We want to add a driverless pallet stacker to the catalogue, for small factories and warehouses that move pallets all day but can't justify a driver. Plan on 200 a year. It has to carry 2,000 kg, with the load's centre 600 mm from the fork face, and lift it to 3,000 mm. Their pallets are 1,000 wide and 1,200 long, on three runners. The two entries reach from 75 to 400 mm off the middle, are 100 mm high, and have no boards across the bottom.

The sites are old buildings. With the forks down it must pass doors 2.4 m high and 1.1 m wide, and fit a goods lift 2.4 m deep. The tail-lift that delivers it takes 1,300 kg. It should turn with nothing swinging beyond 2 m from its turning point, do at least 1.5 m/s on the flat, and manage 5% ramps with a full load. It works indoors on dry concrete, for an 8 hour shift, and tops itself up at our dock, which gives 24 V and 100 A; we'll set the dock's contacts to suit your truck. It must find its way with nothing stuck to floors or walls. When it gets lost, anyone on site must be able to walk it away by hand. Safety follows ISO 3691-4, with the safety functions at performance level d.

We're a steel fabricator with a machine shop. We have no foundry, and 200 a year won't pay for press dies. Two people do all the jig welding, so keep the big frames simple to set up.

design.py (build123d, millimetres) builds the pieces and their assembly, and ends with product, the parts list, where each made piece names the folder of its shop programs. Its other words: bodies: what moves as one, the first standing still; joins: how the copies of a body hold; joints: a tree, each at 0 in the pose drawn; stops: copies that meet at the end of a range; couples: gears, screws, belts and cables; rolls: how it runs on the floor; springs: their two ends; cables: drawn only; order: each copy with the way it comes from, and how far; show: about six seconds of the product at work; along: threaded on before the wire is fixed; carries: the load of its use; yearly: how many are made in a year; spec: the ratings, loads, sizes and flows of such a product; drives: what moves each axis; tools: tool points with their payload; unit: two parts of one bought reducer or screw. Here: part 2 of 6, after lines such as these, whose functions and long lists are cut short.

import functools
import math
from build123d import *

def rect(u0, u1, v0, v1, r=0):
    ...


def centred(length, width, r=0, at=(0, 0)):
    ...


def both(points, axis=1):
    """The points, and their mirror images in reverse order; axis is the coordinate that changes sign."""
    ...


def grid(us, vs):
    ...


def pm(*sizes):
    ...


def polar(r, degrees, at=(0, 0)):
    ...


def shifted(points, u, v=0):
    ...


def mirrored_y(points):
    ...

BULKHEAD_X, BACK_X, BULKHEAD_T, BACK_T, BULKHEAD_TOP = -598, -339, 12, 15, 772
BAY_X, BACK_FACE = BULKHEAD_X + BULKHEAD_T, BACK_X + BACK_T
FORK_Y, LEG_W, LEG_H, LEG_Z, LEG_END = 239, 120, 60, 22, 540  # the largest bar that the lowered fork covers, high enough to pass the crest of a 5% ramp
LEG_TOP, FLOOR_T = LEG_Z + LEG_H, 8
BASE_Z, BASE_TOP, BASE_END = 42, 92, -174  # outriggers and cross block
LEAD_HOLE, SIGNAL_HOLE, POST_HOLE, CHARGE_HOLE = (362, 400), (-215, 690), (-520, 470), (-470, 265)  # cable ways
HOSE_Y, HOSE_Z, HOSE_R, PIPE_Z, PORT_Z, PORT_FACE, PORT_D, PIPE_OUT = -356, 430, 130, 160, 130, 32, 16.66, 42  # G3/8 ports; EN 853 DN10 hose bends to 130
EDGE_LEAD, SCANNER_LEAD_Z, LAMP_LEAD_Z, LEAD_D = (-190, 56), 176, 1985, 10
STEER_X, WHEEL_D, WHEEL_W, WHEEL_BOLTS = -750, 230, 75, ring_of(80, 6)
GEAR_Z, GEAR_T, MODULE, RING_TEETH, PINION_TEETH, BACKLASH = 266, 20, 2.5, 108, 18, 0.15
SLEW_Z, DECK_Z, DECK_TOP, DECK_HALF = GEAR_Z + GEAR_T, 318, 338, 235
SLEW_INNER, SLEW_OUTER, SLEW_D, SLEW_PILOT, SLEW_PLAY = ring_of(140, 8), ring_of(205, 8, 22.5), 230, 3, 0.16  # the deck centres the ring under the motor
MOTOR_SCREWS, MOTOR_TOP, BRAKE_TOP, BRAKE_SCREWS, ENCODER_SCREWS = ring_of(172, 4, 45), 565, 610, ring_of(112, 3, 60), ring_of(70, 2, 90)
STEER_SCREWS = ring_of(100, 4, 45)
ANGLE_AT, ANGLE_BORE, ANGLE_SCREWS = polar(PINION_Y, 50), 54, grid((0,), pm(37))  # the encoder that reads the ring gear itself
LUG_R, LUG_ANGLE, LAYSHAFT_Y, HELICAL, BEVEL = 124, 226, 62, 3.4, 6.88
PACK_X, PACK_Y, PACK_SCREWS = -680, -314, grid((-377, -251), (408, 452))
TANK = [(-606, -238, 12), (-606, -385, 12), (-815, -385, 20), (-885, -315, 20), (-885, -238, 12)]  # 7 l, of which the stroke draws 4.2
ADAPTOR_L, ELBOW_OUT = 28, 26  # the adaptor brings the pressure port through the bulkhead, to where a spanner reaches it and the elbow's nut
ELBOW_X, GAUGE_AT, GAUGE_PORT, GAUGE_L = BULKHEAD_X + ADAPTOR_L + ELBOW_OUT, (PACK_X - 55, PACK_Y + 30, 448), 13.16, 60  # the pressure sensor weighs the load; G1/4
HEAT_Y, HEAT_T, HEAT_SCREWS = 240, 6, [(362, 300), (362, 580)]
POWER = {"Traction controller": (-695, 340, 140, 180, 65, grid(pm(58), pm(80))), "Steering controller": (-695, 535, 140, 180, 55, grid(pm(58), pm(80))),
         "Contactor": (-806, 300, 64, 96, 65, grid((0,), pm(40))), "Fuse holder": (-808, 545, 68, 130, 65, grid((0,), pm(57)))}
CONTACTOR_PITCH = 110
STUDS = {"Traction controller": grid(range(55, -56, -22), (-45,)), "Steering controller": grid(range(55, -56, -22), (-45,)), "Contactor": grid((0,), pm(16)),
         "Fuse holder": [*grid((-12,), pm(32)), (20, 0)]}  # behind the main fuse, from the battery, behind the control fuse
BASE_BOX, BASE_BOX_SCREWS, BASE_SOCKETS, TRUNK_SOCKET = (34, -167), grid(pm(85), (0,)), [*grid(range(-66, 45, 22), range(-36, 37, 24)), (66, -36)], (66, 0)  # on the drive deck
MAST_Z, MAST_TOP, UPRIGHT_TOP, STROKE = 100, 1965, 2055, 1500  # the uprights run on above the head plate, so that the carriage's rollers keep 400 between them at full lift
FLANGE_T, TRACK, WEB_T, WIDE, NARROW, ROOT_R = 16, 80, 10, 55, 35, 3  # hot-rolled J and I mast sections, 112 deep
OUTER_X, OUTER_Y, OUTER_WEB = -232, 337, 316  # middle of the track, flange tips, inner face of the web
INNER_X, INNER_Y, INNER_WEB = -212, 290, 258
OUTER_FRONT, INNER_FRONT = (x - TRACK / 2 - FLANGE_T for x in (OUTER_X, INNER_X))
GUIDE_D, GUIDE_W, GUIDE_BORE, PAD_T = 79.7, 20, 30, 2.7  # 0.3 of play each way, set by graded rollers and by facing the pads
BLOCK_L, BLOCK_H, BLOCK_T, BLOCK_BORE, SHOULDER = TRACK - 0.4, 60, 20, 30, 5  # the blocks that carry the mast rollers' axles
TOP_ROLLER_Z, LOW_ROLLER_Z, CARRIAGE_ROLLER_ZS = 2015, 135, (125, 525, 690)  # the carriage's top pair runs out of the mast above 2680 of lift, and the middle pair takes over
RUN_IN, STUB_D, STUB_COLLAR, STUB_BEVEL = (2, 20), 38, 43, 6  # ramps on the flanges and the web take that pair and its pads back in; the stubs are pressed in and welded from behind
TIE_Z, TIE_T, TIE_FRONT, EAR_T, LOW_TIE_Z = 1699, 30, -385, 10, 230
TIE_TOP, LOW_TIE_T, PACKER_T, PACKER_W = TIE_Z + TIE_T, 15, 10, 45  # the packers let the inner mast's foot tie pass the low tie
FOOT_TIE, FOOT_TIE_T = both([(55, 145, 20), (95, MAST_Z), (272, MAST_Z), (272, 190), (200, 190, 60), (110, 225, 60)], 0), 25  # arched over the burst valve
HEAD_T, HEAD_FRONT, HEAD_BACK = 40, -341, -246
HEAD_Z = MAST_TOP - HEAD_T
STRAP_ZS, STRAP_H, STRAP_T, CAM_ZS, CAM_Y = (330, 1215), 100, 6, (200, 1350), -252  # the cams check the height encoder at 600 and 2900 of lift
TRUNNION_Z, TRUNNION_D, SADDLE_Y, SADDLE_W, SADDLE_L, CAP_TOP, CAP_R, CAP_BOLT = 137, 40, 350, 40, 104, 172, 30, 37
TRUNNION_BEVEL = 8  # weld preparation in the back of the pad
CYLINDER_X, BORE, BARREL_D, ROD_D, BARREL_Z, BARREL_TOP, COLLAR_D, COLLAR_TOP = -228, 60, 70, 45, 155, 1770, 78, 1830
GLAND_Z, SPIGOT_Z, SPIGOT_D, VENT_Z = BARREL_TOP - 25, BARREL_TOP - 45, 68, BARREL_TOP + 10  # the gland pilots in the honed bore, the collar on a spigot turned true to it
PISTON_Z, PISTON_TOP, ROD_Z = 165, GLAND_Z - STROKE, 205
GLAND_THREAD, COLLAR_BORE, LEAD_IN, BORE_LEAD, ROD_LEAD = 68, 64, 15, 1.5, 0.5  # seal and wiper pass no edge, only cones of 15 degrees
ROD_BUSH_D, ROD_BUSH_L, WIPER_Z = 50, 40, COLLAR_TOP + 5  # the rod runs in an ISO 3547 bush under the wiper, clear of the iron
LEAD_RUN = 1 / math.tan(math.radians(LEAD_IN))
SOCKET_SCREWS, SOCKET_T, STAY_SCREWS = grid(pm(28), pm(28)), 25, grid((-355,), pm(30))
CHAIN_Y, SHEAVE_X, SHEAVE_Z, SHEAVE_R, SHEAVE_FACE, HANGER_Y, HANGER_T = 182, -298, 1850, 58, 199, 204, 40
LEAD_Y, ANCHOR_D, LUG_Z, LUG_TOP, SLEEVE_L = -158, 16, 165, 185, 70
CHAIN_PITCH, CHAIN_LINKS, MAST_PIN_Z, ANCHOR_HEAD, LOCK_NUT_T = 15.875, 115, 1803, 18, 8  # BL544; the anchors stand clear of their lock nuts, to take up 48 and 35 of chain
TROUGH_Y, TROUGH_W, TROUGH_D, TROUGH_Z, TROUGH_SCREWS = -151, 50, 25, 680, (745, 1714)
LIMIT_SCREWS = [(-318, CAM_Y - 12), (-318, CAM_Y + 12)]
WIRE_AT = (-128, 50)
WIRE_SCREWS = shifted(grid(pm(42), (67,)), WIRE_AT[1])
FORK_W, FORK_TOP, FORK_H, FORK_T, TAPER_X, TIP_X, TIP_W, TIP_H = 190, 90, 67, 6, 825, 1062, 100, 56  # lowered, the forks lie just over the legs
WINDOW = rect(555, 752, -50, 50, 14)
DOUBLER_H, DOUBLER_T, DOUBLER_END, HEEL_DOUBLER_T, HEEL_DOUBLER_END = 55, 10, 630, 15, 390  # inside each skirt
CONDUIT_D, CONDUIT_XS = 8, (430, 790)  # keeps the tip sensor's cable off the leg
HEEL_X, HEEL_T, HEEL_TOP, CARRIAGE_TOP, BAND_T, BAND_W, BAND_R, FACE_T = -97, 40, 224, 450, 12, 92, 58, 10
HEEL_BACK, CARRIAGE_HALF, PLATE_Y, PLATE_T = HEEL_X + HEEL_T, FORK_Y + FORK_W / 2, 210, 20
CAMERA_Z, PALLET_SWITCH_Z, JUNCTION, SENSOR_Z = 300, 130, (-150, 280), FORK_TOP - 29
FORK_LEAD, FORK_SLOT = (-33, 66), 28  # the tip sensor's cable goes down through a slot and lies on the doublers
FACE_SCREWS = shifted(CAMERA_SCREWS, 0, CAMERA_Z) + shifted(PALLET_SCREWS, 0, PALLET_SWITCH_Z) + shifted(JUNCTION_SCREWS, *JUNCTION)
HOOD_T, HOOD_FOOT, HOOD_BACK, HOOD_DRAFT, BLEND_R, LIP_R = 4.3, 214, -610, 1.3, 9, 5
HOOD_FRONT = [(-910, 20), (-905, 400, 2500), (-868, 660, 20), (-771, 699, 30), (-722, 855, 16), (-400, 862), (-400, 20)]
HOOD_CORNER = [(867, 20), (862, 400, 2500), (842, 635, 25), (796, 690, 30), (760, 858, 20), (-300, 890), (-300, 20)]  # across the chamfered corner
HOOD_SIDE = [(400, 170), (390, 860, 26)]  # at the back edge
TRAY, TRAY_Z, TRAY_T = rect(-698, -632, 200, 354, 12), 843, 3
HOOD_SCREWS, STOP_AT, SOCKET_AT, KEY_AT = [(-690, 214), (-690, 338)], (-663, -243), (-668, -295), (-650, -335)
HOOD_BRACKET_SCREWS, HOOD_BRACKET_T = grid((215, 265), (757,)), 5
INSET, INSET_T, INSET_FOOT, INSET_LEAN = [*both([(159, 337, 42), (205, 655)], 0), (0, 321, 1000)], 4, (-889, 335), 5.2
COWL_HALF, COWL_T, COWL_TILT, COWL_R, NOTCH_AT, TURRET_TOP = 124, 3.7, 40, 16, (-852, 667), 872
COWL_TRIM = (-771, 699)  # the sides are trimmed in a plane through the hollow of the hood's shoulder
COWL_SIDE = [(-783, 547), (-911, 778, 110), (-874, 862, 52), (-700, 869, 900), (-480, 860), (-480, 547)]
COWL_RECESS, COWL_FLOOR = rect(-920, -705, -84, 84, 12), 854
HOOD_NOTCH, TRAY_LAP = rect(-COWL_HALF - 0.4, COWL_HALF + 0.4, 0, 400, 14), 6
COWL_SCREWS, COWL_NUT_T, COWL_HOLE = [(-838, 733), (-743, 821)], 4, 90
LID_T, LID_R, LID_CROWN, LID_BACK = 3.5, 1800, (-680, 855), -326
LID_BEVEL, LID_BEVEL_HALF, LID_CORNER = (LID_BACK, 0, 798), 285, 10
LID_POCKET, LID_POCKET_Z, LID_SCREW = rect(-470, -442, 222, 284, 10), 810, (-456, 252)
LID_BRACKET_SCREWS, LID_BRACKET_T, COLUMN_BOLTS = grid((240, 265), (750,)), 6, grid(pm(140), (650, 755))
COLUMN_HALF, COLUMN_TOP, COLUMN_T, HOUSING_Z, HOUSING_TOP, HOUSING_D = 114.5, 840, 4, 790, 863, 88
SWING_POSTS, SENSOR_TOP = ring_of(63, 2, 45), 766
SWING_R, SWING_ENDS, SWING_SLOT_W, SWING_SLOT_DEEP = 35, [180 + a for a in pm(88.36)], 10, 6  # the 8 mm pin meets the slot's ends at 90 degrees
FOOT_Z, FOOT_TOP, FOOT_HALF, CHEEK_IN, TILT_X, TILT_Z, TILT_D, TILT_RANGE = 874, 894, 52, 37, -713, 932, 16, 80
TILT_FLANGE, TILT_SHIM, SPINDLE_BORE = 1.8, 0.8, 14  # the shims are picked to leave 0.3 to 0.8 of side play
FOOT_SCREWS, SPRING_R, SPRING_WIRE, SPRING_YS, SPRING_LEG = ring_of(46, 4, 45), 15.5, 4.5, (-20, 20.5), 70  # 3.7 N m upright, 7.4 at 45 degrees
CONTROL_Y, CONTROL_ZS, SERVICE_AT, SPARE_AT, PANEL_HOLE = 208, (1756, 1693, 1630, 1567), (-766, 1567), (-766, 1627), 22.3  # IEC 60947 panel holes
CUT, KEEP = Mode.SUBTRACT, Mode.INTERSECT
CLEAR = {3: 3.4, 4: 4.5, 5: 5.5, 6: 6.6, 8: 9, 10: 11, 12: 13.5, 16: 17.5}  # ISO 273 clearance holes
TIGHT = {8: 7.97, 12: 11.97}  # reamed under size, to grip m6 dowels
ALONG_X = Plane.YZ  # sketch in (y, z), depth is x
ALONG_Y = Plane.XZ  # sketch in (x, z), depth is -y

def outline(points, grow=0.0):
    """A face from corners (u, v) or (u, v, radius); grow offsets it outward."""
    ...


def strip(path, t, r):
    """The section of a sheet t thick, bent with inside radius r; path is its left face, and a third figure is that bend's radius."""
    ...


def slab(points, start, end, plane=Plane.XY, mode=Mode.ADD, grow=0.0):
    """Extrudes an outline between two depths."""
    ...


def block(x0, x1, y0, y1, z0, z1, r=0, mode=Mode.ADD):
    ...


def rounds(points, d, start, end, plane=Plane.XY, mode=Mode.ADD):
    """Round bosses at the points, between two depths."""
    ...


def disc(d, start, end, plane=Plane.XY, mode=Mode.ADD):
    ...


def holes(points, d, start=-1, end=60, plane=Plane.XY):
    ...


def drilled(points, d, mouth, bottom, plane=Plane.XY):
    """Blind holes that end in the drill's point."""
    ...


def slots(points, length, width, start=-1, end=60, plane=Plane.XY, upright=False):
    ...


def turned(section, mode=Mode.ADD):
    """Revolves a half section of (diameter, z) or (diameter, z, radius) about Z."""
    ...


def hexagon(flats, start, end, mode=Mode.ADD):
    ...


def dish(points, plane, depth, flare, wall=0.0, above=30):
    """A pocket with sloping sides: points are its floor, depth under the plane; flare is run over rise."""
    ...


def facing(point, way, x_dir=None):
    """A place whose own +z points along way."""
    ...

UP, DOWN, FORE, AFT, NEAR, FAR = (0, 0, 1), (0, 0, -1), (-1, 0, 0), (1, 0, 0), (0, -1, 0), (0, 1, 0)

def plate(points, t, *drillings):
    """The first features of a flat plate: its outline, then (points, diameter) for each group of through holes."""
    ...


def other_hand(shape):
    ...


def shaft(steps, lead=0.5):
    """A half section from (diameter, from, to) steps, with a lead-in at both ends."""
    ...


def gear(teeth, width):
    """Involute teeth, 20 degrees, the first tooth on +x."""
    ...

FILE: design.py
def make_slewing_outer():
    with BuildPart() as part:
        turned([(SLEW_D, 2), (170.1, 2), (170.1, 11), (178.1, 16), (170.1, 21), (170.1, 35), (SLEW_D - 1, 35), (SLEW_D, 34.5)])
        holes(SLEW_OUTER, 8, 10, 36)
    return part.part


def gear_input(play=0.0):
    return [(0, 238 - play), (28 + 2 * play, 238 - play), (28 + 2 * play, 248 + play), (20 + play / 5, 248 + play), (20 + play / 5, 262), (34 + play / 5, 262), (34 + play / 5, 308 + 20 * play), (0, 308 + 20 * play)]


def gear_layshaft(play=0.0):
    d = 16 + play / 5
    return [(0, 163 - play), (14 + 2 * play, 163 - play), (d + 2 * play, 178), (d, 178.5), (d, 238 - play), (94 + 2 * play, 238 - play), (94 + 2 * play, 248 + play), (0, 248 + play)]


def gear_output(play=0.0):
    d = 45 + play / 5
    return [(0, 10), (d, 10), (d, 71 - play), (124 + 2 * play, 71 - play), (124 + 2 * play, 84 + play), (d, 84 + play), (d, 108 + play), (0, 108 + play)]


AXLE_PLACE = facing((0, 0, WHEEL_D / 2), FAR)


def spun(section):
    return Solid.revolve(Plane.XZ * outline([(p[0] / 2, *p[1:]) for p in section]), 360, Axis.Z)


def make_gearbox_case():
    with BuildPart() as part:
        slab([(-72, 236), (-72, 42, 71), (72, 42, 71), (72, 236)], -118, -42, ALONG_Y)
        disc(170, 234, GEAR_Z)
        rounds([(0, LAYSHAFT_Y)], 110, 234, 254)
        disc(110, GEAR_Z, 310)
        rounds([(0, WHEEL_D / 2)], 90, -126, -118, ALONG_Y)  # bearing cover
        add([spun(gear_input(0.5)), Pos(0, LAYSHAFT_Y) * spun(gear_layshaft(0.5)), AXLE_PLACE * spun(gear_output(0.5))], mode=CUT)
        holes(SLEW_INNER, 8, 251, 267)
    return part.part


def keyed(d, start, end, mode=Mode.ADD, play=0.0):
    """A shaft end, or its socket, with a DIN 6885 key on +x."""
    disc(d + play, start, end, mode=mode)
    block(0, d / 2 + 2.5 + play, -3 - play / 2, 3 + play / 2, start, end, mode=mode)


def make_gearbox_input():
    with BuildPart() as part:
        turned(gear_input())
        keyed(20, 280, 310, CUT, 0.2)  # the play takes up what the three pilots leave
        turned([(0, 307), (20.2, 307), (24.2, 309), (0, 309)], CUT)
    return part.part


def make_gearbox_layshaft():
    with BuildPart() as part:
        turned(gear_layshaft())
    return part.part


def make_gearbox_output():
    with BuildPart() as part:
        turned(gear_output())
        disc(110, 5, 21)
        disc(45, -7, 5)  # wheel pilot
        holes(WHEEL_BOLTS, 10, 4, 22)
    return part.part


def make_drive_wheel():
    with BuildPart() as part:
        w = WHEEL_W / 2
        turned([(45.05, -7), (160, -7, 6), (172, -w), (WHEEL_D, -w, 6), (WHEEL_D, w, 6), (172, w), (160, 5, 6), (45.05, 5)])
        holes(WHEEL_BOLTS, CLEAR[10], -8, 6)
    return part.part


def make_motor_stator():
    with BuildPart() as part:
        z = DECK_TOP
        turned([(25.1, z - 8), (99.96, z - 8), (99.96, z), (190, z), (190, z + 12), (156, z + 12), (156, MOTOR_TOP, 5), (25.1, MOTOR_TOP),
                (25.1, MOTOR_TOP - 24), (52, MOTOR_TOP - 24), (91, MOTOR_TOP - 40), (91, z + 36), (52, z + 20), (25.1, z + 20)])
        block(70, 100, -40, 40, MOTOR_TOP - 70, MOTOR_TOP - 15, 4)  # terminal block
        holes(MOTOR_SCREWS, CLEAR[8], z - 1, z + 13)
        holes(BRAKE_SCREWS, 6, MOTOR_TOP - 16, MOTOR_TOP + 1)
    return part.part


def make_motor_rotor():
    with BuildPart() as part:
        z = DECK_TOP
        turned([(0, 312), (25, 312), (25, z + 20.1), (34, z + 20.1), (34, z + 45), (90, z + 45), (90, MOTOR_TOP - 48), (34, MOTOR_TOP - 48), (34, MOTOR_TOP - 24.1),
                (25, MOTOR_TOP - 24.1), (25, MOTOR_TOP + 1), (0, MOTOR_TOP + 1)])
        keyed(20, 280, 312)
        keyed(18, MOTOR_TOP + 1, MOTOR_TOP + 22)
        disc(10, MOTOR_TOP + 22, BRAKE_TOP + 20)
    return part.part


def make_brake_body():
    with BuildPart() as part:
        turned([(30, 0), (128, 0), (128, 45, 3), (30, 45), (30, 20.3), (96, 20.3), (96, 5.7), (30, 5.7)])
        holes(BRAKE_SCREWS, CLEAR[6])
        holes(ENCODER_SCREWS, 4, 33, 46)
    return part.part


def make_brake_disc():
    with BuildPart() as part:
        disc(95, 6, 20)
        disc(29, 1, 21)
        keyed(18, 0, 22, CUT, 0.02)
    return part.part


def make_encoder_body():
    with BuildPart() as part:
        disc(58, 0, 32)
        slab(centred(16, 82, 6), 0, 3)
        disc(18.1, 0, 24, mode=CUT)
        disc(44.2, 9.9, 14.1, mode=CUT)
        holes(ENCODER_SCREWS, CLEAR[4])
    return part.part


def make_encoder_disc():
    with BuildPart() as part:
        turned([(10, 1), (18, 1), (18, 10), (44, 10), (44, 14), (18, 14), (18, 22), (10, 22)])
    return part.part


def make_steering_motor():
    with BuildPart() as part:
        z = DECK_TOP
        turned([(25.1, z - 16), (59.96, z - 16), (59.96, z), (80, z), (80, z + 85), (84, z + 85), (84, z + 205, 4), (58, z + 205), (58, z + 235, 3), (0, z + 235), (0, z + 30.1), (50.2, z + 30.1), (50.2, z + 14.9), (25.1, z + 14.9)])
        slab(centred(90, 90, 8), z, z + 10)
        disc(25.1, z - 1, z + 15, mode=CUT)
        holes(STEER_SCREWS, CLEAR[8], z - 1, z + 11)
    return part.part


def make_steering_shaft():
    with BuildPart() as part:
        z, seat = DECK_TOP, GEAR_Z + GEAR_T + 2
        turned([(0, seat), (25, seat), (25, z + 15), (50, z + 15), (50, z + 30), (0, z + 30)])
        keyed(20, GEAR_Z - 1.5, seat, play=-0.02)
        disc(6, GEAR_Z - 2, GEAR_Z + 16, mode=CUT)
    return part.part


def make_angle_encoder():
    with BuildPart() as part:
        z = DECK_TOP
        turned([(12.1, z - 12), (ANGLE_BORE - 1, z - 12), (ANGLE_BORE - 0.04, z - 11.5), (ANGLE_BORE - 0.04, z), (58, z), (58, z + 52, 2), (14, z + 52), (14, z + 64), (0, z + 64), (0, z + 20.1), (30.2, z + 20.1),
                (30.2, z + 11.9), (12.1, z + 11.9)])
        for _, y in ANGLE_SCREWS:
            slab(centred(18, 20, 5, (0, y * 0.95)), z, z + 5)
        holes(ANGLE_SCREWS, CLEAR[5], z - 1, z + 6)
    return part.part


def make_angle_gear():
    with BuildPart() as part:
        z = DECK_TOP - GEAR_Z - 4
        gear(PINION_TEETH, GEAR_T - 8)
        disc(12, 0, z + 12)
        disc(30, z + 12, z + 20)
    return part.part


def barrel_sensor(d, thread, tail):
    """A threaded barrel sensor: its face is thread under the lock nut's seat."""
    with BuildPart() as part:
        disc(d, -thread, tail)
        hexagon(d + 5, 0, 4)
    return part.part


def make_pump_pack():
    with BuildPart() as part:
        block(PACK_X - 55, BULKHEAD_X - 8, PACK_Y - 55, PACK_Y + 55, 395, 465)  # valve block
        block(BULKHEAD_X - 8, BULKHEAD_X, PACK_Y - 73, PACK_Y + 73, 395, 465)
        holes(PACK_SCREWS, CLEAR[8], BULKHEAD_X - 9, BULKHEAD_X + 1, ALONG_X)
        slab(TANK, 200, 395)
        rounds([(PACK_X, PACK_Y)], 112, 465, 650)  # motor
        rounds([(PACK_X - 20, PACK_Y), (PACK_X + 20, PACK_Y)], 12, 650, 668)  # terminals
        rounds([(PACK_Y - 22, 430)], 38, PACK_X - 110, PACK_X - 55, ALONG_X)  # lowering valve
        rounds([(GAUGE_AT[1], 412)], 22, PACK_X - 85, PACK_X - 55, ALONG_X)  # relief valve
        holes([GAUGE_AT[1:]], GAUGE_PORT, GAUGE_AT[0] - 1, GAUGE_AT[0] + 14, ALONG_X)  # on the cylinder's side of the check valve
        holes([(HOSE_Y, HOSE_Z)], PORT_D, BULKHEAD_X - 14, BULKHEAD_X + 1, ALONG_X)
    return part.part


def make_pressure_sensor():
    with BuildPart() as part:
        disc(GAUGE_PORT, -12, 0)
        hexagon(19, 0, 12)
        disc(19, 12, GAUGE_L - 12)
        disc(12, GAUGE_L - 12, GAUGE_L)  # M12 plug
    return part.part


def make_port_adaptor():
    with BuildPart() as part:
        disc(PORT_D, -12, 0)
        hexagon(22, 0, ADAPTOR_L)
        disc(PORT_D, ADAPTOR_L - 14, ADAPTOR_L, mode=CUT)
        disc(9, -12, ADAPTOR_L, mode=CUT)
    return part.part


def elbow(d, thread, collar, out):
    """A hydraulic elbow with a 24 degree cone outlet toward -y; z = 0 is the face that it seats on."""
    with BuildPart() as part:
        disc(d, -thread, 0)
        hexagon(24, 0, collar)
        slab(centred(20, 20, 3), collar, out + 10)
        rounds([(0, out)], 18, 10, 26, ALONG_Y)
    return part.part


def make_base_box():
    with BuildPart() as part:
        plate(centred(180, 100, 4), 4, (BASE_BOX_SCREWS, CLEAR[5]))
        slab(centred(158, 100, 6), 4, 50)
        rounds(BASE_SOCKETS, 14, 50, 62)  # keyed M12 sockets
        slab(centred(20, 50, 3, TRUNK_SOCKET), 50, 62)  # keyed 40-pole socket
    return part.part


def make_heat_plate():
    with BuildPart() as part:
        slab(strip([(BULKHEAD_X, 388), (BULKHEAD_X, HEAT_Y), (-845, HEAT_Y)], HEAT_T, 9), 235, 640)
        holes(HEAT_SCREWS, CLEAR[8], BULKHEAD_X - 10, BULKHEAD_X + 1, ALONG_X)
        slab(shifted(rect(-38, 80, -38, 38, 30), *LEAD_HOLE), BULKHEAD_X - 10, BULKHEAD_X + 1, ALONG_X, CUT)  # round the battery leads' grommet
        for name, (x, z, *_, screws) in POWER.items():
            for lift in (0, CONTACTOR_PITCH)[:1 + (name == "Contactor")]:
                holes(shifted(screws, x, z + lift), 5, -HEAT_Y - 10, -HEAT_Y + 1, ALONG_Y)
    return part.part


def power_unit(name):
    """A controller, contactor or fuse holder on its flange, with its terminal studs."""
    _, _, length, height, depth, screws = POWER[name]
    with BuildPart() as part:
        plate(centred(length, height, 4), 6, (screws, CLEAR[5]))
        slab(centred(length - 2, height - 36, 6), 6, depth - 10)
        rounds(STUDS[name], 12, depth - 10, depth)
    return part.part


# ---------------------------------------------------------------- mast
def flat_bar(length, width, t):
    with BuildPart() as part:
        block(0, t, -width / 2, width / 2, 0, length)
    return part.part


def make_inner_upright():
    """The far one; y is 0 in the middle of its web."""
    with BuildPart() as part:
        root, flange = INNER_WEB + WEB_T / 2, TRACK / 2 + FLANGE_T
        out, back = INNER_Y - root, INNER_Y - WIDE - root
        half = [(TRACK / 2, WEB_T / 2, ROOT_R), (TRACK / 2, out, 1), (flange, out, 1), (flange, back, 1), (TRACK / 2, back, 1), (TRACK / 2, -WEB_T / 2, ROOT_R)]
        slab(both(half, 0), MAST_Z, UPRIGHT_TOP)
        channel = rect(-TRACK / 2, TRACK / 2, back - FLANGE_T, -WEB_T / 2, ROOT_R)
        add(tapered(channel, Plane.XY, (UPRIGHT_TOP - RUN_IN[1], UPRIGHT_TOP), (0, RUN_IN[0])), mode=CUT)  # run-in for the carriage's top roller and its thrust pad
    return part.part


def make_far_upright():
    with BuildPart() as part:
        def flange(s, width):
            track, back, tip = OUTER_X + s * TRACK / 2, OUTER_X + s * (TRACK / 2 + FLANGE_T), OUTER_Y - width
            return [(track, OUTER_WEB + WEB_T, ROOT_R), (track, OUTER_Y, 1), (back, OUTER_Y, 1), (back, tip, 1), (track, tip, 1), (track, OUTER_WEB, ROOT_R)]

        slab(flange(-1, WIDE) + flange(1, NARROW)[::-1], MAST_Z, UPRIGHT_TOP)
        holes([(INNER_X, TOP_ROLLER_Z)], BLOCK_BORE, -OUTER_WEB - WEB_T - 1, -OUTER_WEB + 1, ALONG_Y)
    return part.part


def make_near_upright():
    return other_hand(make_far_upright())


def make_axle_block():
    """Lies on the web between the flanges and is welded to all three; its chamfers clear the section's roots."""
    with BuildPart() as part:
        middle = INNER_X - OUTER_X
        plate(centred(BLOCK_L, BLOCK_H, at=(middle, 0)), BLOCK_T, ([(0, 0)], BLOCK_BORE))
        chamfer(part.edges().filter_by(Axis.Y).group_by(Axis.Z)[0], ROOT_R - 0.5)
    return part.part


def make_top_tie():
    with BuildPart() as part:
        inner = OUTER_Y - WIDE + 3
        plate(both([(TIE_FRONT, 195, 120), (-336, OUTER_Y), (OUTER_FRONT, OUTER_Y), (OUTER_FRONT, inner), (-304, inner, 8), (-304, 228, 8), (BACK_FACE, 200, 20)]), TIE_T)
        holes(grid((SHEAVE_X - SHEAVE_R,), pm(CHAIN_Y)), CLEAR[16])
        holes(STAY_SCREWS, 10)
        holes(both(LIMIT_SCREWS), CLEAR[5])
        drilled([(TROUGH_Y + 13, TROUGH_SCREWS[1] - TIE_Z)], 5, BACK_FACE, BACK_FACE - 15, ALONG_X)
    return part.part


def make_low_tie():
    return flat_bar(80, 2 * OUTER_Y - 24, LOW_TIE_T)


def make_tie_packer():
    return flat_bar(100, PACKER_W, PACKER_T)


def make_far_ear():
    with BuildPart() as part:
        y, corner, end = OUTER_Y + EAR_T, -356, (-389, 238)
        slab(strip([end, (corner, y), (OUTER_X + TRACK / 2 + FLANGE_T - 2, y)], EAR_T, 16), TIE_Z, MAST_TOP)
        slab(shifted(both([(23, 1942, 18), (10, 1876, 11)], 0), -298), -y - 1, -OUTER_Y + 1, ALONG_Y, CUT)  # lifting eye
        run = Vector(corner - end[0], y - end[1]).normalized()
        slab([(-1, TIE_Z), (0, TIE_Z), (55, MAST_TOP), (55, 2000), (-1, 2000)], -12, 12, Plane((*end, 0), run, run.cross(Vector(UP))), CUT)
    return part.part


def make_near_ear():
    return other_hand(make_far_ear())


def make_mast_lug():
    with BuildPart() as part:
        plate(centred(50, 80), OUTER_FRONT - BACK_FACE, ([(0, 0)], 16))
    return part.part


def make_trunnion_pad():
    """z = 0 is its back. The trunnion is welded into the bevel there before the pad goes on the upright, so no bead faces the saddle."""
    with BuildPart() as part:
        half = TRACK / 2 + FLANGE_T
        plate(shifted(both([(half, MAST_Z), (half, 180), (half - 14, 205)], 0), 0, -TRUNNION_Z), BULKHEAD_T, ([(0, 0)], TRUNNION_D))
        chamfer(part.edges().filter_by(GeomType.CIRCLE).sort_by(Axis.Z)[0], TRUNNION_BEVEL)
    return part.part


def make_trunnion():
    with BuildPart() as part:
        turned(shaft([(TRUNNION_D - 0.05, 0, 56)], 1))
    return part.part


def make_saddle():
    with BuildPart() as part:
        plate(rect(-SADDLE_L / 2, SADDLE_L / 2, BASE_TOP - TRUNNION_Z, 0), SADDLE_W, ([(0, 0)], TRUNNION_D))
        drilled(grid(pm(CAP_BOLT), (SADDLE_W / 2,)), 12, 0, 30, ALONG_Y)
    return part.part


def make_saddle_cap():
    with BuildPart() as part:
        seat, slope = CAP_TOP - TRUNNION_Z - 6, math.radians(30)
        apex = CAP_TOP - TRUNNION_Z + CAP_R * (1 / math.cos(slope) - 1)
        half = [((apex - seat) / math.tan(slope), seat, 10), (SADDLE_L / 2, seat), (SADDLE_L / 2, 0)]
        plate([*both(half, 0), (0, apex, CAP_R)], SADDLE_W, ([(0, 0)], TRUNNION_D))
        holes(grid(pm(CAP_BOLT), (SADDLE_W / 2,)), CLEAR[12], -50, 1, ALONG_Y)
    return part.part


def make_head_plate():
    with BuildPart() as part:
        inner, root, notch = INNER_Y - WIDE, INNER_FRONT + FLANGE_T - 4, PLATE_Y + PLATE_T  # the carriage's top rollers pass the notch with 5 to spare
        plate(both([(HEAD_FRONT, 242), (-311, 272), (INNER_FRONT, 272), (INNER_FRONT, inner), (root, inner), (root + 3, notch), (HEAD_BACK, notch), (HEAD_BACK, 115, 30), (-186, 45, 20)]), HEAD_T)
        holes(shifted(SOCKET_SCREWS, CYLINDER_X), CLEAR[8])
        holes(shifted(SOCKET_SCREWS, CYLINDER_X), 14, HEAD_T - 9, HEAD_T + 1)
    return part.part


def make_mast_strap():
    with BuildPart() as part:
        slab(strip(both([(INNER_FRONT, 275), (INNER_FRONT, 146), (-216, 146), (-168, 62)]), STRAP_T, STRAP_T), 0, STRAP_H)
    return part.part


def make_foot_tie():
    """It joins the inner uprights at their low rollers, and takes the twist that these put on them."""
    with BuildPart() as part:
        plate(FOOT_TIE, FOOT_TIE_T)
    return part.part


def make_switch_cam():
    with BuildPart() as part:
        block(0, 18, -12.5, 12.5, 0, 90)
    return part.part


def make_sheave_hanger():
    """Welded under the head plate and down the front flange, it is also the gusset between the two."""
    with BuildPart() as part:
        plate([(SHEAVE_X - 36, HEAD_Z), (SHEAVE_X - 36, SHEAVE_Z - 35, 33), (INNER_FRONT, SHEAVE_Z - 35), (INNER_FRONT, HEAD_Z)], HANGER_T, ([(SHEAVE_X, SHEAVE_Z)], STUB_D))
    return part.part


def guide_axle(pilot_d, pilot, collar=36):
    """z = 0 is the face of the block or plate that carries it."""
    end = SHOULDER + GUIDE_W
    turned(shaft([(pilot_d, -pilot, 0), (collar, 0, SHOULDER), (GUIDE_BORE + 0.01, SHOULDER, end)]))
    drilled([(0, 0)], 12, end, end - 10)


def make_top_axle():
    with BuildPart() as part:
        guide_axle(BLOCK_BORE - 0.04, BLOCK_T + WEB_T + 6)  # through block and web, and welded all round outside
    return part.part

def make_guide_roller():
    with BuildPart() as part:
        turned([(44.1, 0), (GUIDE_D, 0, 1), (GUIDE_D, GUIDE_W, 1), (44.1, GUIDE_W)])
    return part.part


def make_low_axle():
    with BuildPart() as part:
        guide_axle(BLOCK_BORE - 0.04, BLOCK_T - 5)  # plug-welded from behind before its block goes on
    return part.part


def make_carriage_axle():
    with BuildPart() as part:
        guide_axle(STUB_D + 0.03, PLATE_T, STUB_COLLAR)
        turned([(STUB_D - 2 * STUB_BEVEL, -PLATE_T), (STUB_D + 2, -PLATE_T), (STUB_D + 2, STUB_BEVEL + 1 - PLATE_T)], CUT)  # the weld fills this bevel
    return part.part


def make_thrust_pad():
    with BuildPart() as part:
        turned(shaft([(12.04, -8, 0), (36, 0, PAD_T)]))
    return part.part


def make_clamp_washer():
    with BuildPart() as part:
        disc(38, 0, 5)
        holes([(0, 0)], CLEAR[12])
    return part.part


def make_sheave_axle():
    with BuildPart() as part:
        turned(shaft([(STUB_D - 0.04, -HANGER_T, 0), (STUB_COLLAR, 0, 7), (30.01, 7, 37)]))
        drilled([(0, 0)], 12, 37, 12)
    return part.part


def make_sheave():
    with BuildPart() as part:
        tread, groove = 2 * SHEAVE_R - 15, 2 * SHEAVE_R - 7  # BL544 leaf chain, and the fork cable beside it
        turned([(73, -4), (86, -4), (88, -3), (88, 0), (122, 0), (124, 1), (124, 5), (tread, 5), (tread, 29), (124, 29), (124, 37), (groove, 37), (groove, 45), (124, 45), (124, 48), (122, 49),
                (66, 49), (66, 32.2), (71.98, 32.2), (71.98, 2), (75, 2), (75, -0.65), (71.98, -0.65), (71.98, -3.5)])  # DIN 472 groove
    return part.part


def chain_anchor(stem):
    """z = 0 is the underside of its head; the stem is threaded all the way."""
    with BuildPart() as part:
        disc(ANCHOR_D, -stem, 0)
        slab([(-11, 0), (11, 0), (11, ANCHOR_HEAD + 11, 10), (-11, ANCHOR_HEAD + 11, 10)], -11, 11, ALONG_Y)
        rounds([(0, ANCHOR_HEAD)], 5, -13, 13, ALONG_Y)  # chain pin
    return part.part


def make_anchor_sleeve():
    with BuildPart() as part:
        disc(25, 0, SLEEVE_L)
        holes([(0, 0)], 17, -1, SLEEVE_L + 1)
    return part.part


def make_trough():
    with BuildPart() as part:
        w = TROUGH_W / 2
        slab(strip([(TROUGH_D, -w), (0, -w), (0, w), (TROUGH_D, w)], 2, 2), TROUGH_Z, TIE_TOP)
        holes(grid((13,), TROUGH_SCREWS), CLEAR[5], -1, 3, ALONG_X)
    return part.part


def make_limit_switch():
    with BuildPart() as part:
        block(-330, INNER_FRONT - 22, CAM_Y - 19, CAM_Y + 19, 0, 20, 3)
        holes(LIMIT_SCREWS, 5, -1, 14)
    return part.part


def make_wire_encoder():
    with BuildPart() as part:
        block(BASE_END, BASE_END + 6, WIRE_AT[1] - 52, WIRE_AT[1] + 52, BASE_Z + 5, BASE_TOP - 5)
        rounds([(WIRE_AT[0] - 8, 76)], 66, -WIRE_AT[1] - 28, -WIRE_AT[1] + 28, ALONG_Y)
        block(BASE_END + 6, WIRE_AT[0] - 10, WIRE_AT[1] - 24, WIRE_AT[1] + 24, 55, 85)
        rounds([WIRE_AT], 10, 100, 118)
        holes(WIRE_SCREWS, CLEAR[6], BASE_END - 1, BASE_END + 7, ALONG_X)
    return part.part


# ---------------------------------------------------------------- lift cylinder, round its own axis
def make_barrel():
    with BuildPart() as part:
        top, step = BARREL_TOP - BARREL_Z, SPIGOT_Z - BARREL_Z
        turned([(BORE, 0), (BARREL_D, 0), (BARREL_D, step - 1), (SPIGOT_D, step), (SPIGOT_D, top), (BORE + 2 * BORE_LEAD, top), (BORE, top - BORE_LEAD * LEAD_RUN)])
    return part.part


def make_cylinder_foot():
    with BuildPart() as part:
        turned(shaft([(24.9, BASE_TOP - 15, BASE_TOP), (BARREL_D, BASE_TOP, BARREL_Z), (BORE - 0.1, BARREL_Z, PISTON_Z)], 1))
        drilled([(0, 0)], 12, BASE_TOP - 15, 105)
        drilled([(0, 0)], 10, PISTON_Z, PORT_Z - 8)
        holes([(0, PORT_Z)], 28, -BARREL_D / 2 - 1, -PORT_FACE, ALONG_X)  # spot face for the bonded seal
        drilled([(0, PORT_Z)], PORT_D, -PORT_FACE, -13, ALONG_X)  # G3/8 port
        holes([(0, PORT_Z)], 8, -14, 0, ALONG_X)
    return part.part


def make_cylinder_collar():
    with BuildPart() as part:
        z, m = BARREL_TOP, GLAND_THREAD
        turned([(COLLAR_D - 2, SPIGOT_Z), (COLLAR_D, SPIGOT_Z + 1), (COLLAR_D, COLLAR_TOP - 1), (COLLAR_D - 2, COLLAR_TOP), (m + 2, COLLAR_TOP), (m, COLLAR_TOP - 1), (m, z + 24), (m + 1, z + 24), (m + 1, z + 18),
                (m - 2, z + 18), (COLLAR_BORE, z + 18 - LEAD_RUN), (COLLAR_BORE, z), (SPIGOT_D + 0.05, z), (SPIGOT_D + 0.05, SPIGOT_Z + 0.5), (SPIGOT_D + 1.05, SPIGOT_Z)])  # M68 x 2
        holes([(0, VENT_Z)], 3, -41, -25, ALONG_X)  # vent
    return part.part


def make_gland():
    with BuildPart() as part:
        z, start, top, bore, m, nose = GLAND_Z, BARREL_TOP + 26, COLLAR_TOP + 12, ROD_D + 0.6, GLAND_THREAD, BORE - 0.04
        vent = (BORE + ROD_D) / 4
        turned([(bore + 1, z), (nose - 1, z), (nose, z + 0.5), (nose, start), (m - 3, start), (m, start + 1.5), (m, COLLAR_TOP - 6), (m - 3, COLLAR_TOP - 6), (m - 3, COLLAR_TOP), (76, COLLAR_TOP),
                (76, top - 1), (74, top), (53, top), (53, WIPER_Z), (ROD_BUSH_D + 1, WIPER_Z), (ROD_BUSH_D, WIPER_Z - 0.5), (ROD_BUSH_D, WIPER_Z - ROD_BUSH_L), (bore, WIPER_Z - ROD_BUSH_L), (bore, z + 0.5)])
        drilled(grid((0,), pm(32)), 5, top, top - 6)  # for the pin spanner
        drilled([(-vent, 0)], 4, z, VENT_Z + 3)  # vents the rod's side of the piston past the pilot
        holes([(0, VENT_Z)], 3, -BORE, -vent, ALONG_X)
    return part.part


def make_piston():
    with BuildPart() as part:
        z, d = PISTON_Z, BORE - 0.15
        turned([(0, z + 2), (40, z + 2), (40, z), (d - 3, z), (d, z + 1.5), (d, z + 8), (50, z + 8), (50, z + 17), (d, z + 17), (d, z + 23), (57, z + 23), (57, z + 35), (d, z + 35), (d, PISTON_TOP - 1), (d - 2, PISTON_TOP),
                (ROD_D + 1, PISTON_TOP), (ROD_D + 0.05, PISTON_TOP - 0.5), (ROD_D + 0.05, ROD_Z), (0, ROD_Z)])  # the recess lets oil under it when it is down
        holes([(0, ROD_Z + 20)], 8, 0, 40, ALONG_X)
    return part.part


def make_piston_rod():
    with BuildPart() as part:
        top = HEAD_Z - ROD_Z
        turned([(0, 0), (ROD_D, 0), (ROD_D, top - ROD_LEAD * LEAD_RUN), (ROD_D - 2 * ROD_LEAD, top), (0, top)])
    return part.part


def make_rod_socket():
    with BuildPart() as part:
        plate(centred(76, 76, 8), SOCKET_T, ([(0, 0)], ROD_D + 0.1), (SOCKET_SCREWS, 8))
        holes([(0, SOCKET_T / 2)], 8, 0, 40, ALONG_X)
    return part.part


def make_cylinder_stay():
    with BuildPart() as part:
        plate([(-378, -48, 8), (CYLINDER_X + 50, -50, 49), (CYLINDER_X + 50, 50, 49), (-378, 48, 8)], 12, ([(CYLINDER_X, 0)], COLLAR_D + 0.6), (STAY_SCREWS, CLEAR[10]))
    return part.part


def make_burst_valve():
    with BuildPart() as part:
        disc(PORT_D, -12, 2)
        hexagon(22, 2, 14)
        slab(centred(22, 22, 3), 14, PIPE_OUT + 11)
        rounds([(0, PIPE_OUT)], 18, 11, 26, ALONG_Y)
    return part.part


# ---------------------------------------------------------------- carriage and forks
def make_fork():
    with BuildPart() as part:
        w = FORK_W / 2
        slab(strip([(-w, -FORK_H), (-w, 0), (w, 0), (w, -FORK_H)], FORK_T, FORK_T), HEEL_BACK, TAPER_X, ALONG_X)
        slab(WINDOW, -FORK_T - 1, 1, mode=CUT)
        slots(both([FORK_LEAD]), FORK_SLOT, LEAD_D, -FORK_T - 1, 1)
    return part.part


def make_fork_grommet():
    with BuildPart() as part:
        slot = centred(FORK_SLOT, LEAD_D, LEAD_D / 2)
        slab(slot, 0, FORK_T)
        for z in (-1.5, FORK_T):
            slab(slot, z, z + 1.5, grow=1)
        slab(slot, -2, FORK_T + 2, mode=CUT, grow=-1.5)
    return part.part


def make_fork_tip():
    with BuildPart() as part:
        length, bend = TIP_X - TAPER_X, 2 * FORK_T
        root, end = Vector(0, FORK_W / 2), Vector(length, TIP_W / 2)
        run = (end - root).normalized()
        edge = Plane(root, Vector(-run.Y, run.X), run)
        reach = (end - root).length
        a, b = (edge.from_local_coords((-bend, 0, s)) for s in (4.5, reach))
        slab(both([(0, a.Y - 6), (a.X, a.Y), (b.X, b.Y), (length, b.Y - 6)]), -FORK_T, 0)
        slab(strip([(-bend - 5, 0), (0, 0), (0, -FORK_H)], FORK_T, FORK_T), 4.5, reach, edge)
        flank = Plane(root, run, Vector(run.Y, -run.X))
        slab([(0, -FORK_H), (reach + 1, -TIP_H), (reach + 1, -80), (0, -80)], -1, FORK_T + 1, flank, CUT)
        slots([(reach - 42, SENSOR_Z - FORK_TOP - 3)], 34, 9, -1, FORK_T + 1, flank)
        mirror(split(part.part, Plane.XZ, Keep.BOTTOM), Plane.XZ)
    return part.part


def make_fork_nose():
    with BuildPart() as part:
        w, top = TIP_W / 2 - FORK_T - 0.1, FORK_TOP - FORK_T
        plate(both([(w, FORK_TOP - TIP_H), (w, top, 7)], 0), FORK_T, ([(0, SENSOR_Z)], 18))
    return part.part


def make_fork_doubler():
    """It tapers away under the window, where the bending moment has fallen to a quarter."""
    with BuildPart() as part:
        plate([(HEEL_BACK, 0), (DOUBLER_END, 0), (DOUBLER_END, 12), (HEEL_DOUBLER_END, DOUBLER_H), (HEEL_BACK, DOUBLER_H)], DOUBLER_T)
    return part.part


def make_heel_doubler():
    with BuildPart() as part:
        block(HEEL_BACK, HEEL_DOUBLER_END, 0, DOUBLER_H, 0, HEEL_DOUBLER_T)
    return part.part


def make_fork_conduit():
    with BuildPart() as part:
        disc(CONDUIT_D, *CONDUIT_XS, ALONG_X)
        disc(CONDUIT_D - 2, *CONDUIT_XS, ALONG_X, CUT)
    return part.part


def make_heel_beam():
    with BuildPart() as part:
        near, far = FORK_Y - LEG_W / 2 - 4, FORK_Y + LEG_W / 2 + 4
        plate(both([(near, 20), (near, LEG_TOP), (far, LEG_TOP), (far, 20), (322, 20), (340, 46), (340, 174), (334, 182), (270, 182), (251, HEEL_TOP)], 0), HEEL_T)
    return part.part


def make_face_plate():
    with BuildPart() as part:
        gap, half = FORK_Y - FORK_W / 2, CARRIAGE_HALF - BAND_T
        plate(both([(gap, 30), (gap, FORK_TOP), (half, FORK_TOP), (half, CARRIAGE_TOP - BAND_T, BAND_R + 0.5)], 0), FACE_T, ([(0, PALLET_SWITCH_Z)], 20))
        slots([(0, CAMERA_Z)], 80, 22)
        for p in FACE_SCREWS:
            add(Pos(*p) * spun([(0, -1), (CLEAR[4], -1), (CLEAR[4], FACE_T - 2.35), (9.2, FACE_T), (0, FACE_T)]), mode=CUT)
    return part.part


def make_carriage_band():
    with BuildPart() as part:
        slab(strip(both([(-CARRIAGE_HALF, FORK_TOP), (-CARRIAGE_HALF, CARRIAGE_TOP)], 0), BAND_T, BAND_R), -BAND_W, 0, ALONG_X)
        block(-100, HEEL_BACK, -400, 400, 0, 182, mode=CUT)
    return part.part


def make_roller_plate():
    with BuildPart() as part:
        top, ear = HEAD_Z - STROKE, CARRIAGE_ROLLER_ZS[-1] + 38  # the shoulder at top meets the head plate
        plate([(-256, FORK_TOP), (HEEL_X, FORK_TOP), (HEEL_X, HEEL_TOP), (HEEL_BACK, HEEL_TOP), (HEEL_BACK, FORK_TOP), (-FACE_T, FORK_TOP), (-FACE_T, top),
               (-100, top, 30), (-170, ear, 30), (HEAD_BACK + 3, ear, 25), (HEAD_BACK + 3, top), (-256, top)], PLATE_T)
        holes(grid((INNER_X,), CARRIAGE_ROLLER_ZS), STUB_D)
        holes([(-77, 298)], 8)
    return part.part


def make_carriage_beam():
    return flat_bar(50, 2 * PLATE_Y, HEEL_T)


def make_chain_lug():
    with BuildPart() as part:
        x = SHEAVE_X + SHEAVE_R
        plate([(x - 21, PLATE_Y), (x - 21, 164, 8), (x + 21, 164, 8), (x + 70, PLATE_Y)], LUG_TOP - LUG_Z, ([(x, CHAIN_Y)], CLEAR[16]))
    return part.part


def make_wire_tab():
    with BuildPart() as part:
        plate([(HEEL_X, -15), (HEEL_X, 15), (WIRE_AT[0] - 12, 15, 10), (WIRE_AT[0] - 12, -15, 10)], 6, ([(WIRE_AT[0], 0)], 6))
    return part.part


def face_unit(length, height, depth, screws, sockets=()):
    """A sensor or box that is screwed to the back of the carriage face."""
    with BuildPart() as part:
        slab(centred(length, height, 4), -depth, 0)
        holes(screws, 4, -10, 1)
        for u, v in sockets:
            rounds([(u, -depth / 2)], 14, -v, 12 - v, ALONG_Y)  # keyed M12 sockets; one more is flush in the back
    return part.part


# ---------------------------------------------------------------- covers
LEAN = math.radians(INSET_LEAN)
INSET_PLANE = Plane(Vector(INSET_FOOT[0], 0, INSET_FOOT[1]) - Vector(math.sin(LEAN), 0, math.cos(LEAN)) * INSET_FOOT[1], NEAR, (-math.cos(LEAN), 0, math.sin(LEAN)))
NOTCH_PLANE = Plane((NOTCH_AT[0], 0, NOTCH_AT[1]), NEAR, (-1, 0, 1))


def tapered(points, plane, depths, grows):
    return Solid.make_loft([(plane.offset(depth) * outline(points, grow)).outer_wire() for depth, grow in zip(depths, grows)], ruled=True)


def ridges(shape):
    """The convex creases of a cover, without those where it is cut off square."""
    faces_at, found = {}, []
    for face in shape.faces():
        for edge in face.edges():
            faces_at.setdefault(edge, []).append(face)
    for edge, (a, b) in ((e, f) for e, f in faces_at.items() if len(f) == 2):
        p, m, n = edge @ 0.5, a.normal_at(edge @ 0.5), b.normal_at(edge @ 0.5)
        if 10 < m.get_angle(n) < 80 and not shape.is_inside(p + (m - n).normalized() * 0.05):
            found.append(edge)
    return found


@functools.cache
def hood_body(wall=0.0):
    """The hood as a solid, wall under its outer skin, running on below and behind its trim lines."""
    with BuildPart() as recess:  # for the black inset; its floor rolls over into the shoulder
        add(dish([*both([(144, 352.5, 24), (197, 720)], 0), (0, 338, 980)], INSET_PLANE, 10, 1.8, wall))
        slab([(-950, 280), polar(-60, 90 - INSET_LEAN, INSET_FOOT), (*polar(324, 90 - INSET_LEAN, INSET_FOOT), 14), (-843, 676), (-950, 676)], -300, 300, ALONG_Y, KEEP, wall)
    with BuildPart() as body:
        xs = (-1000, HOOD_BACK + 100)
        add(tapered(both(HOOD_SIDE, 0), ALONG_X, xs, [(x - HOOD_BACK) * math.tan(math.radians(HOOD_DRAFT)) - wall for x in xs]))
        slab(HOOD_FRONT, -450, 450, ALONG_Y, KEEP, -wall)
        for s in (-1, 1):
            slab(HOOD_CORNER, -900, 900, Plane((0, 0, 0), (-1, s, 0), (s, 1, 0)), KEEP, -wall)
        fillet(ridges(body.part), BLEND_R - wall)
        add(recess.part, mode=CUT)
        fillet(ridges(body.part), LIP_R - wall)
    return body.part


def make_hood():
    with BuildPart() as part:
        add(hood_body())
        block(-1000, HOOD_BACK, -450, 450, HOOD_FOOT, 900, mode=KEEP)
        add(hood_body(HOOD_T), mode=CUT)
        slab(HOOD_NOTCH, -120, 120, NOTCH_PLANE, CUT)
        for tray in (TRAY, mirrored_y(TRAY)):
            slab(tray, TRAY_Z, 900, mode=CUT, grow=TRAY_LAP)
    return part.part


def tray():
    """The trays are too small and sharp to be formed with the hood, and are glued in."""
    slab(TRAY, TRAY_Z - TRAY_T, 870, grow=14)
    add(Pos(0.15, 0, -0.15) * hood_body(HOOD_T), mode=KEEP)  # room for the adhesive
    add(dish(TRAY, Plane.XY.offset(TRAY_Z), 0, 0.6), mode=CUT)
    holes(HOOD_SCREWS, CLEAR[5], 830, 850)


TRAY_WINDOW = rect(-684, -634, 224, 351, 8)


def make_vent_tray():
    with BuildPart() as part:
        tray()
        slots(grid((-662,), (228, 278, 328)), 44, 9, 830, 850)
    return part.part


def make_switch_tray():
    with BuildPart() as part:
        tray()
        slab(TRAY_WINDOW, 830, 850, mode=CUT)
    return other_hand(part.part)


def make_switch_plate():
    with BuildPart() as part:
        slab(mirrored_y(TRAY), 0, 2, grow=-0.5)
        holes(mirrored_y(HOOD_SCREWS), CLEAR[5])
        holes([STOP_AT, SOCKET_AT, KEY_AT], PANEL_HOLE)
    return part.part


def make_far_hood_bracket():
    with BuildPart() as part:
        top, t = TRAY_Z - TRAY_T, HOOD_BRACKET_T
        slab(strip([(-700, top), (BULKHEAD_X, top), (BULKHEAD_X, 744)], t, t), -358, -196, ALONG_Y)
        slab(TRAY_WINDOW, top - t - 1, top + 1, mode=CUT)
        holes(HOOD_SCREWS, 5, top - t - 1, top + 1)
        holes(HOOD_BRACKET_SCREWS, CLEAR[6], BULKHEAD_X - t - 1, BULKHEAD_X + 1, ALONG_X)
    return part.part


def make_near_hood_bracket():
    return other_hand(make_far_hood_bracket())


def make_inset():
    with BuildPart() as part:
        plate(INSET, INSET_T)
    return part.part


COWL_PLANE = Plane((COWL_TRIM[0], 0, COWL_TRIM[1]), NEAR, (-math.sin(math.radians(COWL_TILT)), 0, math.cos(math.radians(COWL_TILT))))


def cowl_half(x, z):
    """Half the cowl's width; its sides have the hood's draft."""
    return COWL_HALF - COWL_PLANE.to_local_coords(Vector(x, 0, z)).Z * math.tan(math.radians(HOOD_DRAFT))


def cowl_body(wall=0.0):
    """The cowl as a solid, wall under its outer skin, running on past its trim lines."""
    with BuildPart() as body:
        slab(COWL_SIDE, -150, 150, ALONG_Y, grow=-wall)
        wedge = both([(COWL_HALF - rise * math.tan(math.radians(HOOD_DRAFT)), rise) for rise in (-400, 400)], 0)
        slab(wedge, -500, 500, Plane(COWL_PLANE.origin, NEAR, -COWL_PLANE.y_dir), KEEP, -wall)
        fillet([e for e in body.edges() if abs(e.center().Y) > 100 and e.center().Z > 600 and e.center().X < -500], COWL_R - wall)
        add(dish(COWL_RECESS, Plane.XY.offset(COWL_FLOOR), 0, 1.2, wall), mode=CUT)
        fillet([e for e in ridges(body.part) if e.center().Z > 800], BLEND_R - wall)
        add(Pos(STEER_X, 0) * spun([(0, TURRET_TOP - 23), (150 - 2.83 * wall, TURRET_TOP - 23), (104 - 0.83 * wall, TURRET_TOP - wall, 12 - wall), (0, TURRET_TOP - wall)]))  # a 45 degree cone leaves the tilted tool
    return body.part


def make_cowl():
    with BuildPart() as part:
        add(cowl_body())
        slab(centred(400, 900), 0, 400, COWL_PLANE, KEEP)
        block(-1000, HOOD_BACK, -200, 200, 600, 900, mode=KEEP)
        add(cowl_body(COWL_T), mode=CUT)
        holes([(STEER_X, 0)], COWL_HOLE, 850, 890)
        holes(COWL_SCREWS, CLEAR[5], -130, 130, ALONG_Y)
    return part.part


@functools.cache
def lid_body(wall=0.0):
    """The battery lid as a solid, wall under its outer skin: arched lengthwise, with a raised middle band."""
    x, top = LID_CROWN
    axis, start, bevel = Axis((x, 0, top - LID_R), FAR), ALONG_X.offset(x), Plane(LID_BEVEL, FAR, (1, 0, 1))
    with BuildPart() as band:
        revolve(start * outline(rect(-300, 300, top - 60, top + 10 - wall)), axis, 16)
        add(tapered(both([(-760, 86), (-250, 228)]), Plane.XY, (790, 880), [run - wall * math.sqrt(2) for run in (62, -28)]), mode=KEEP)
    with BuildPart() as body:
        revolve(start * outline(both([(420, top - 150), (420, top - 45), (360, top, 14)], 0), -wall), axis, 16)
        add(band.part)
        add(tapered(rect(-800, LID_BACK, -400, 400, 16), Plane.XY, (740, 880), (3 - wall, -4.4 - wall)), mode=KEEP)
        slab(centred(1000, 1000), LID_CORNER - wall, 200, bevel, CUT)
        fillet(ridges(body.part), BLEND_R - wall)
        add(dish(rect(-LID_BEVEL_HALF, LID_BEVEL_HALF, -100, 300), bevel, 0, 2.5, wall), mode=CUT)  # the corners stand proud of the bevel
        add([dish(pocket, Plane.XY.offset(LID_POCKET_Z), 0, 0.7, wall, 50) for pocket in (LID_POCKET, mirrored_y(LID_POCKET))], mode=CUT)
        add(dish(both([(-478, 88, 14), (-416, 108, 14)]), Plane.XY.offset(822), 0, 0.9, wall, 50), mode=CUT)  # document tray
        fillet(ridges(body.part), BLEND_R - wall)
    return body.part


LID_SLOT = centred(16, 100, 8, (-585, 0))  # window over the battery gauge


def make_lid():
    with BuildPart() as part:
        add(lid_body())
        block(HOOD_BACK + 1, 0, -450, 450, BULKHEAD_TOP + 0.5, 900, mode=KEEP)
        add(lid_body(LID_T), mode=CUT)
        holes(both([LID_SCREW]), CLEAR[6], 800, 820)
        slab(LID_SLOT, 850, 880, mode=CUT)
    return part.part


def make_far_lid_bracket():
    with BuildPart() as part:
        top, t = LID_POCKET_Z - LID_T, LID_BRACKET_T
        slab(strip([(-470, top), (BACK_X, top), (BACK_X, 735)], t, t), -277, -228, ALONG_Y)
        holes([LID_SCREW], 6, top - t - 1, top + 1)
        holes(LID_BRACKET_SCREWS, CLEAR[6], BACK_X - t - 1, BACK_X + 1, ALONG_X)
    return part.part


def make_near_lid_bracket():
    return other_hand(make_far_lid_bracket())


# ---------------------------------------------------------------- tiller
def make_column():
    with BuildPart() as part:
        rear = BULKHEAD_X - 10
        slab(strip(both([(-COLUMN_HALF, 680), (-COLUMN_HALF, COLUMN_TOP)], 0), COLUMN_T, COLUMN_T), -846, rear, ALONG_X)
        slab([(-850, 722), (-830, 722), (-700, 680), (-700, 670), (-850, 670)], -130, 130, ALONG_Y, CUT)
        holes([(STEER_X, 0)], HOUSING_D + 0.3, 830, 850)
        holes(COWL_SCREWS, 8.2, -130, 130, ALONG_Y)
    return part.part


def make_column_web():
    with BuildPart() as part:
        plate(rect(-815, BULKHEAD_X - 10, COLUMN_T - COLUMN_HALF, COLUMN_HALF - COLUMN_T), COLUMN_T, ([(STEER_X, 0)], HOUSING_D + 0.3))
    return part.part


def make_cowl_nut():
    with BuildPart() as part:
        turned([(5, -COLUMN_T), (8, -COLUMN_T), (8, 0), (12, 0), (12, COWL_NUT_T), (5, COWL_NUT_T)])
    return part.part


def make_column_back():
    with BuildPart() as part:
        plate(both([(160, 632, 8), (160, 775, 8), (126, COLUMN_TOP)], 0), 10, (COLUMN_BOLTS, CLEAR[10]))
    return part.part


def make_spindle_housing():
    with BuildPart() as part:
        z0, z1, d = HOUSING_Z, HOUSING_TOP, HOUSING_D
        turned([(53, z0), (d - 2, z0), (d, z0 + 1), (d, z1 - 1), (d - 2, z1), (53, z1), (51.99, z1 - 0.5), (51.99, z1 - 15), (46, z1 - 15), (46, z0 + 15), (51.99, z0 + 15), (51.99, z0 + 0.5)])
        drilled(SWING_POSTS, 4, z0, z0 + 13)
        with BuildSketch(Plane.XY.offset(z1)):
            SlotArc(Edge.make_circle(SWING_R, start_angle=SWING_ENDS[0], end_angle=SWING_ENDS[1]), SWING_SLOT_W)
        extrude(amount=-SWING_SLOT_DEEP, mode=CUT)
    return part.part


def make_spindle():
    with BuildPart() as part:
        turned(shaft([(19.98, 745, 772), (25.01, 772, HOUSING_TOP), (32, HOUSING_TOP, HOUSING_TOP + 1), (84, HOUSING_TOP + 1, FOOT_Z), (24.9, FOOT_Z, FOOT_Z + 5)]))
        disc(SPINDLE_BORE, 740, 900, mode=CUT)
        holes(FOOT_SCREWS, 6, HOUSING_TOP, FOOT_Z + 1)
        holes([(-SWING_R, 0)], TIGHT[8], HOUSING_TOP, FOOT_Z + 1)
    return part.part


def make_swing_collar():
    with BuildPart() as part:
        turned([(25.04, 0), (45, 0), (46, 0.5), (46, 15), (32, 15), (32, 16), (25.04, 16)])
        holes([(0, 7.5)], 6, 0, 30, ALONG_X)
    return part.part


def make_swing_sensor():
    with BuildPart() as part:
        disc(76, -16, 0)
        disc(26.1, -17, 1, mode=CUT)
        disc(44.2, -10.1, -5.9, mode=CUT)
        holes(SWING_POSTS, CLEAR[4], -17, 1)
    return part.part


def make_swing_rotor():
    with BuildPart() as part:
        turned([(20, -16), (26, -16), (26, -10), (44, -10), (44, -6), (26, -6), (26, 0), (20, 0)])
    return part.part
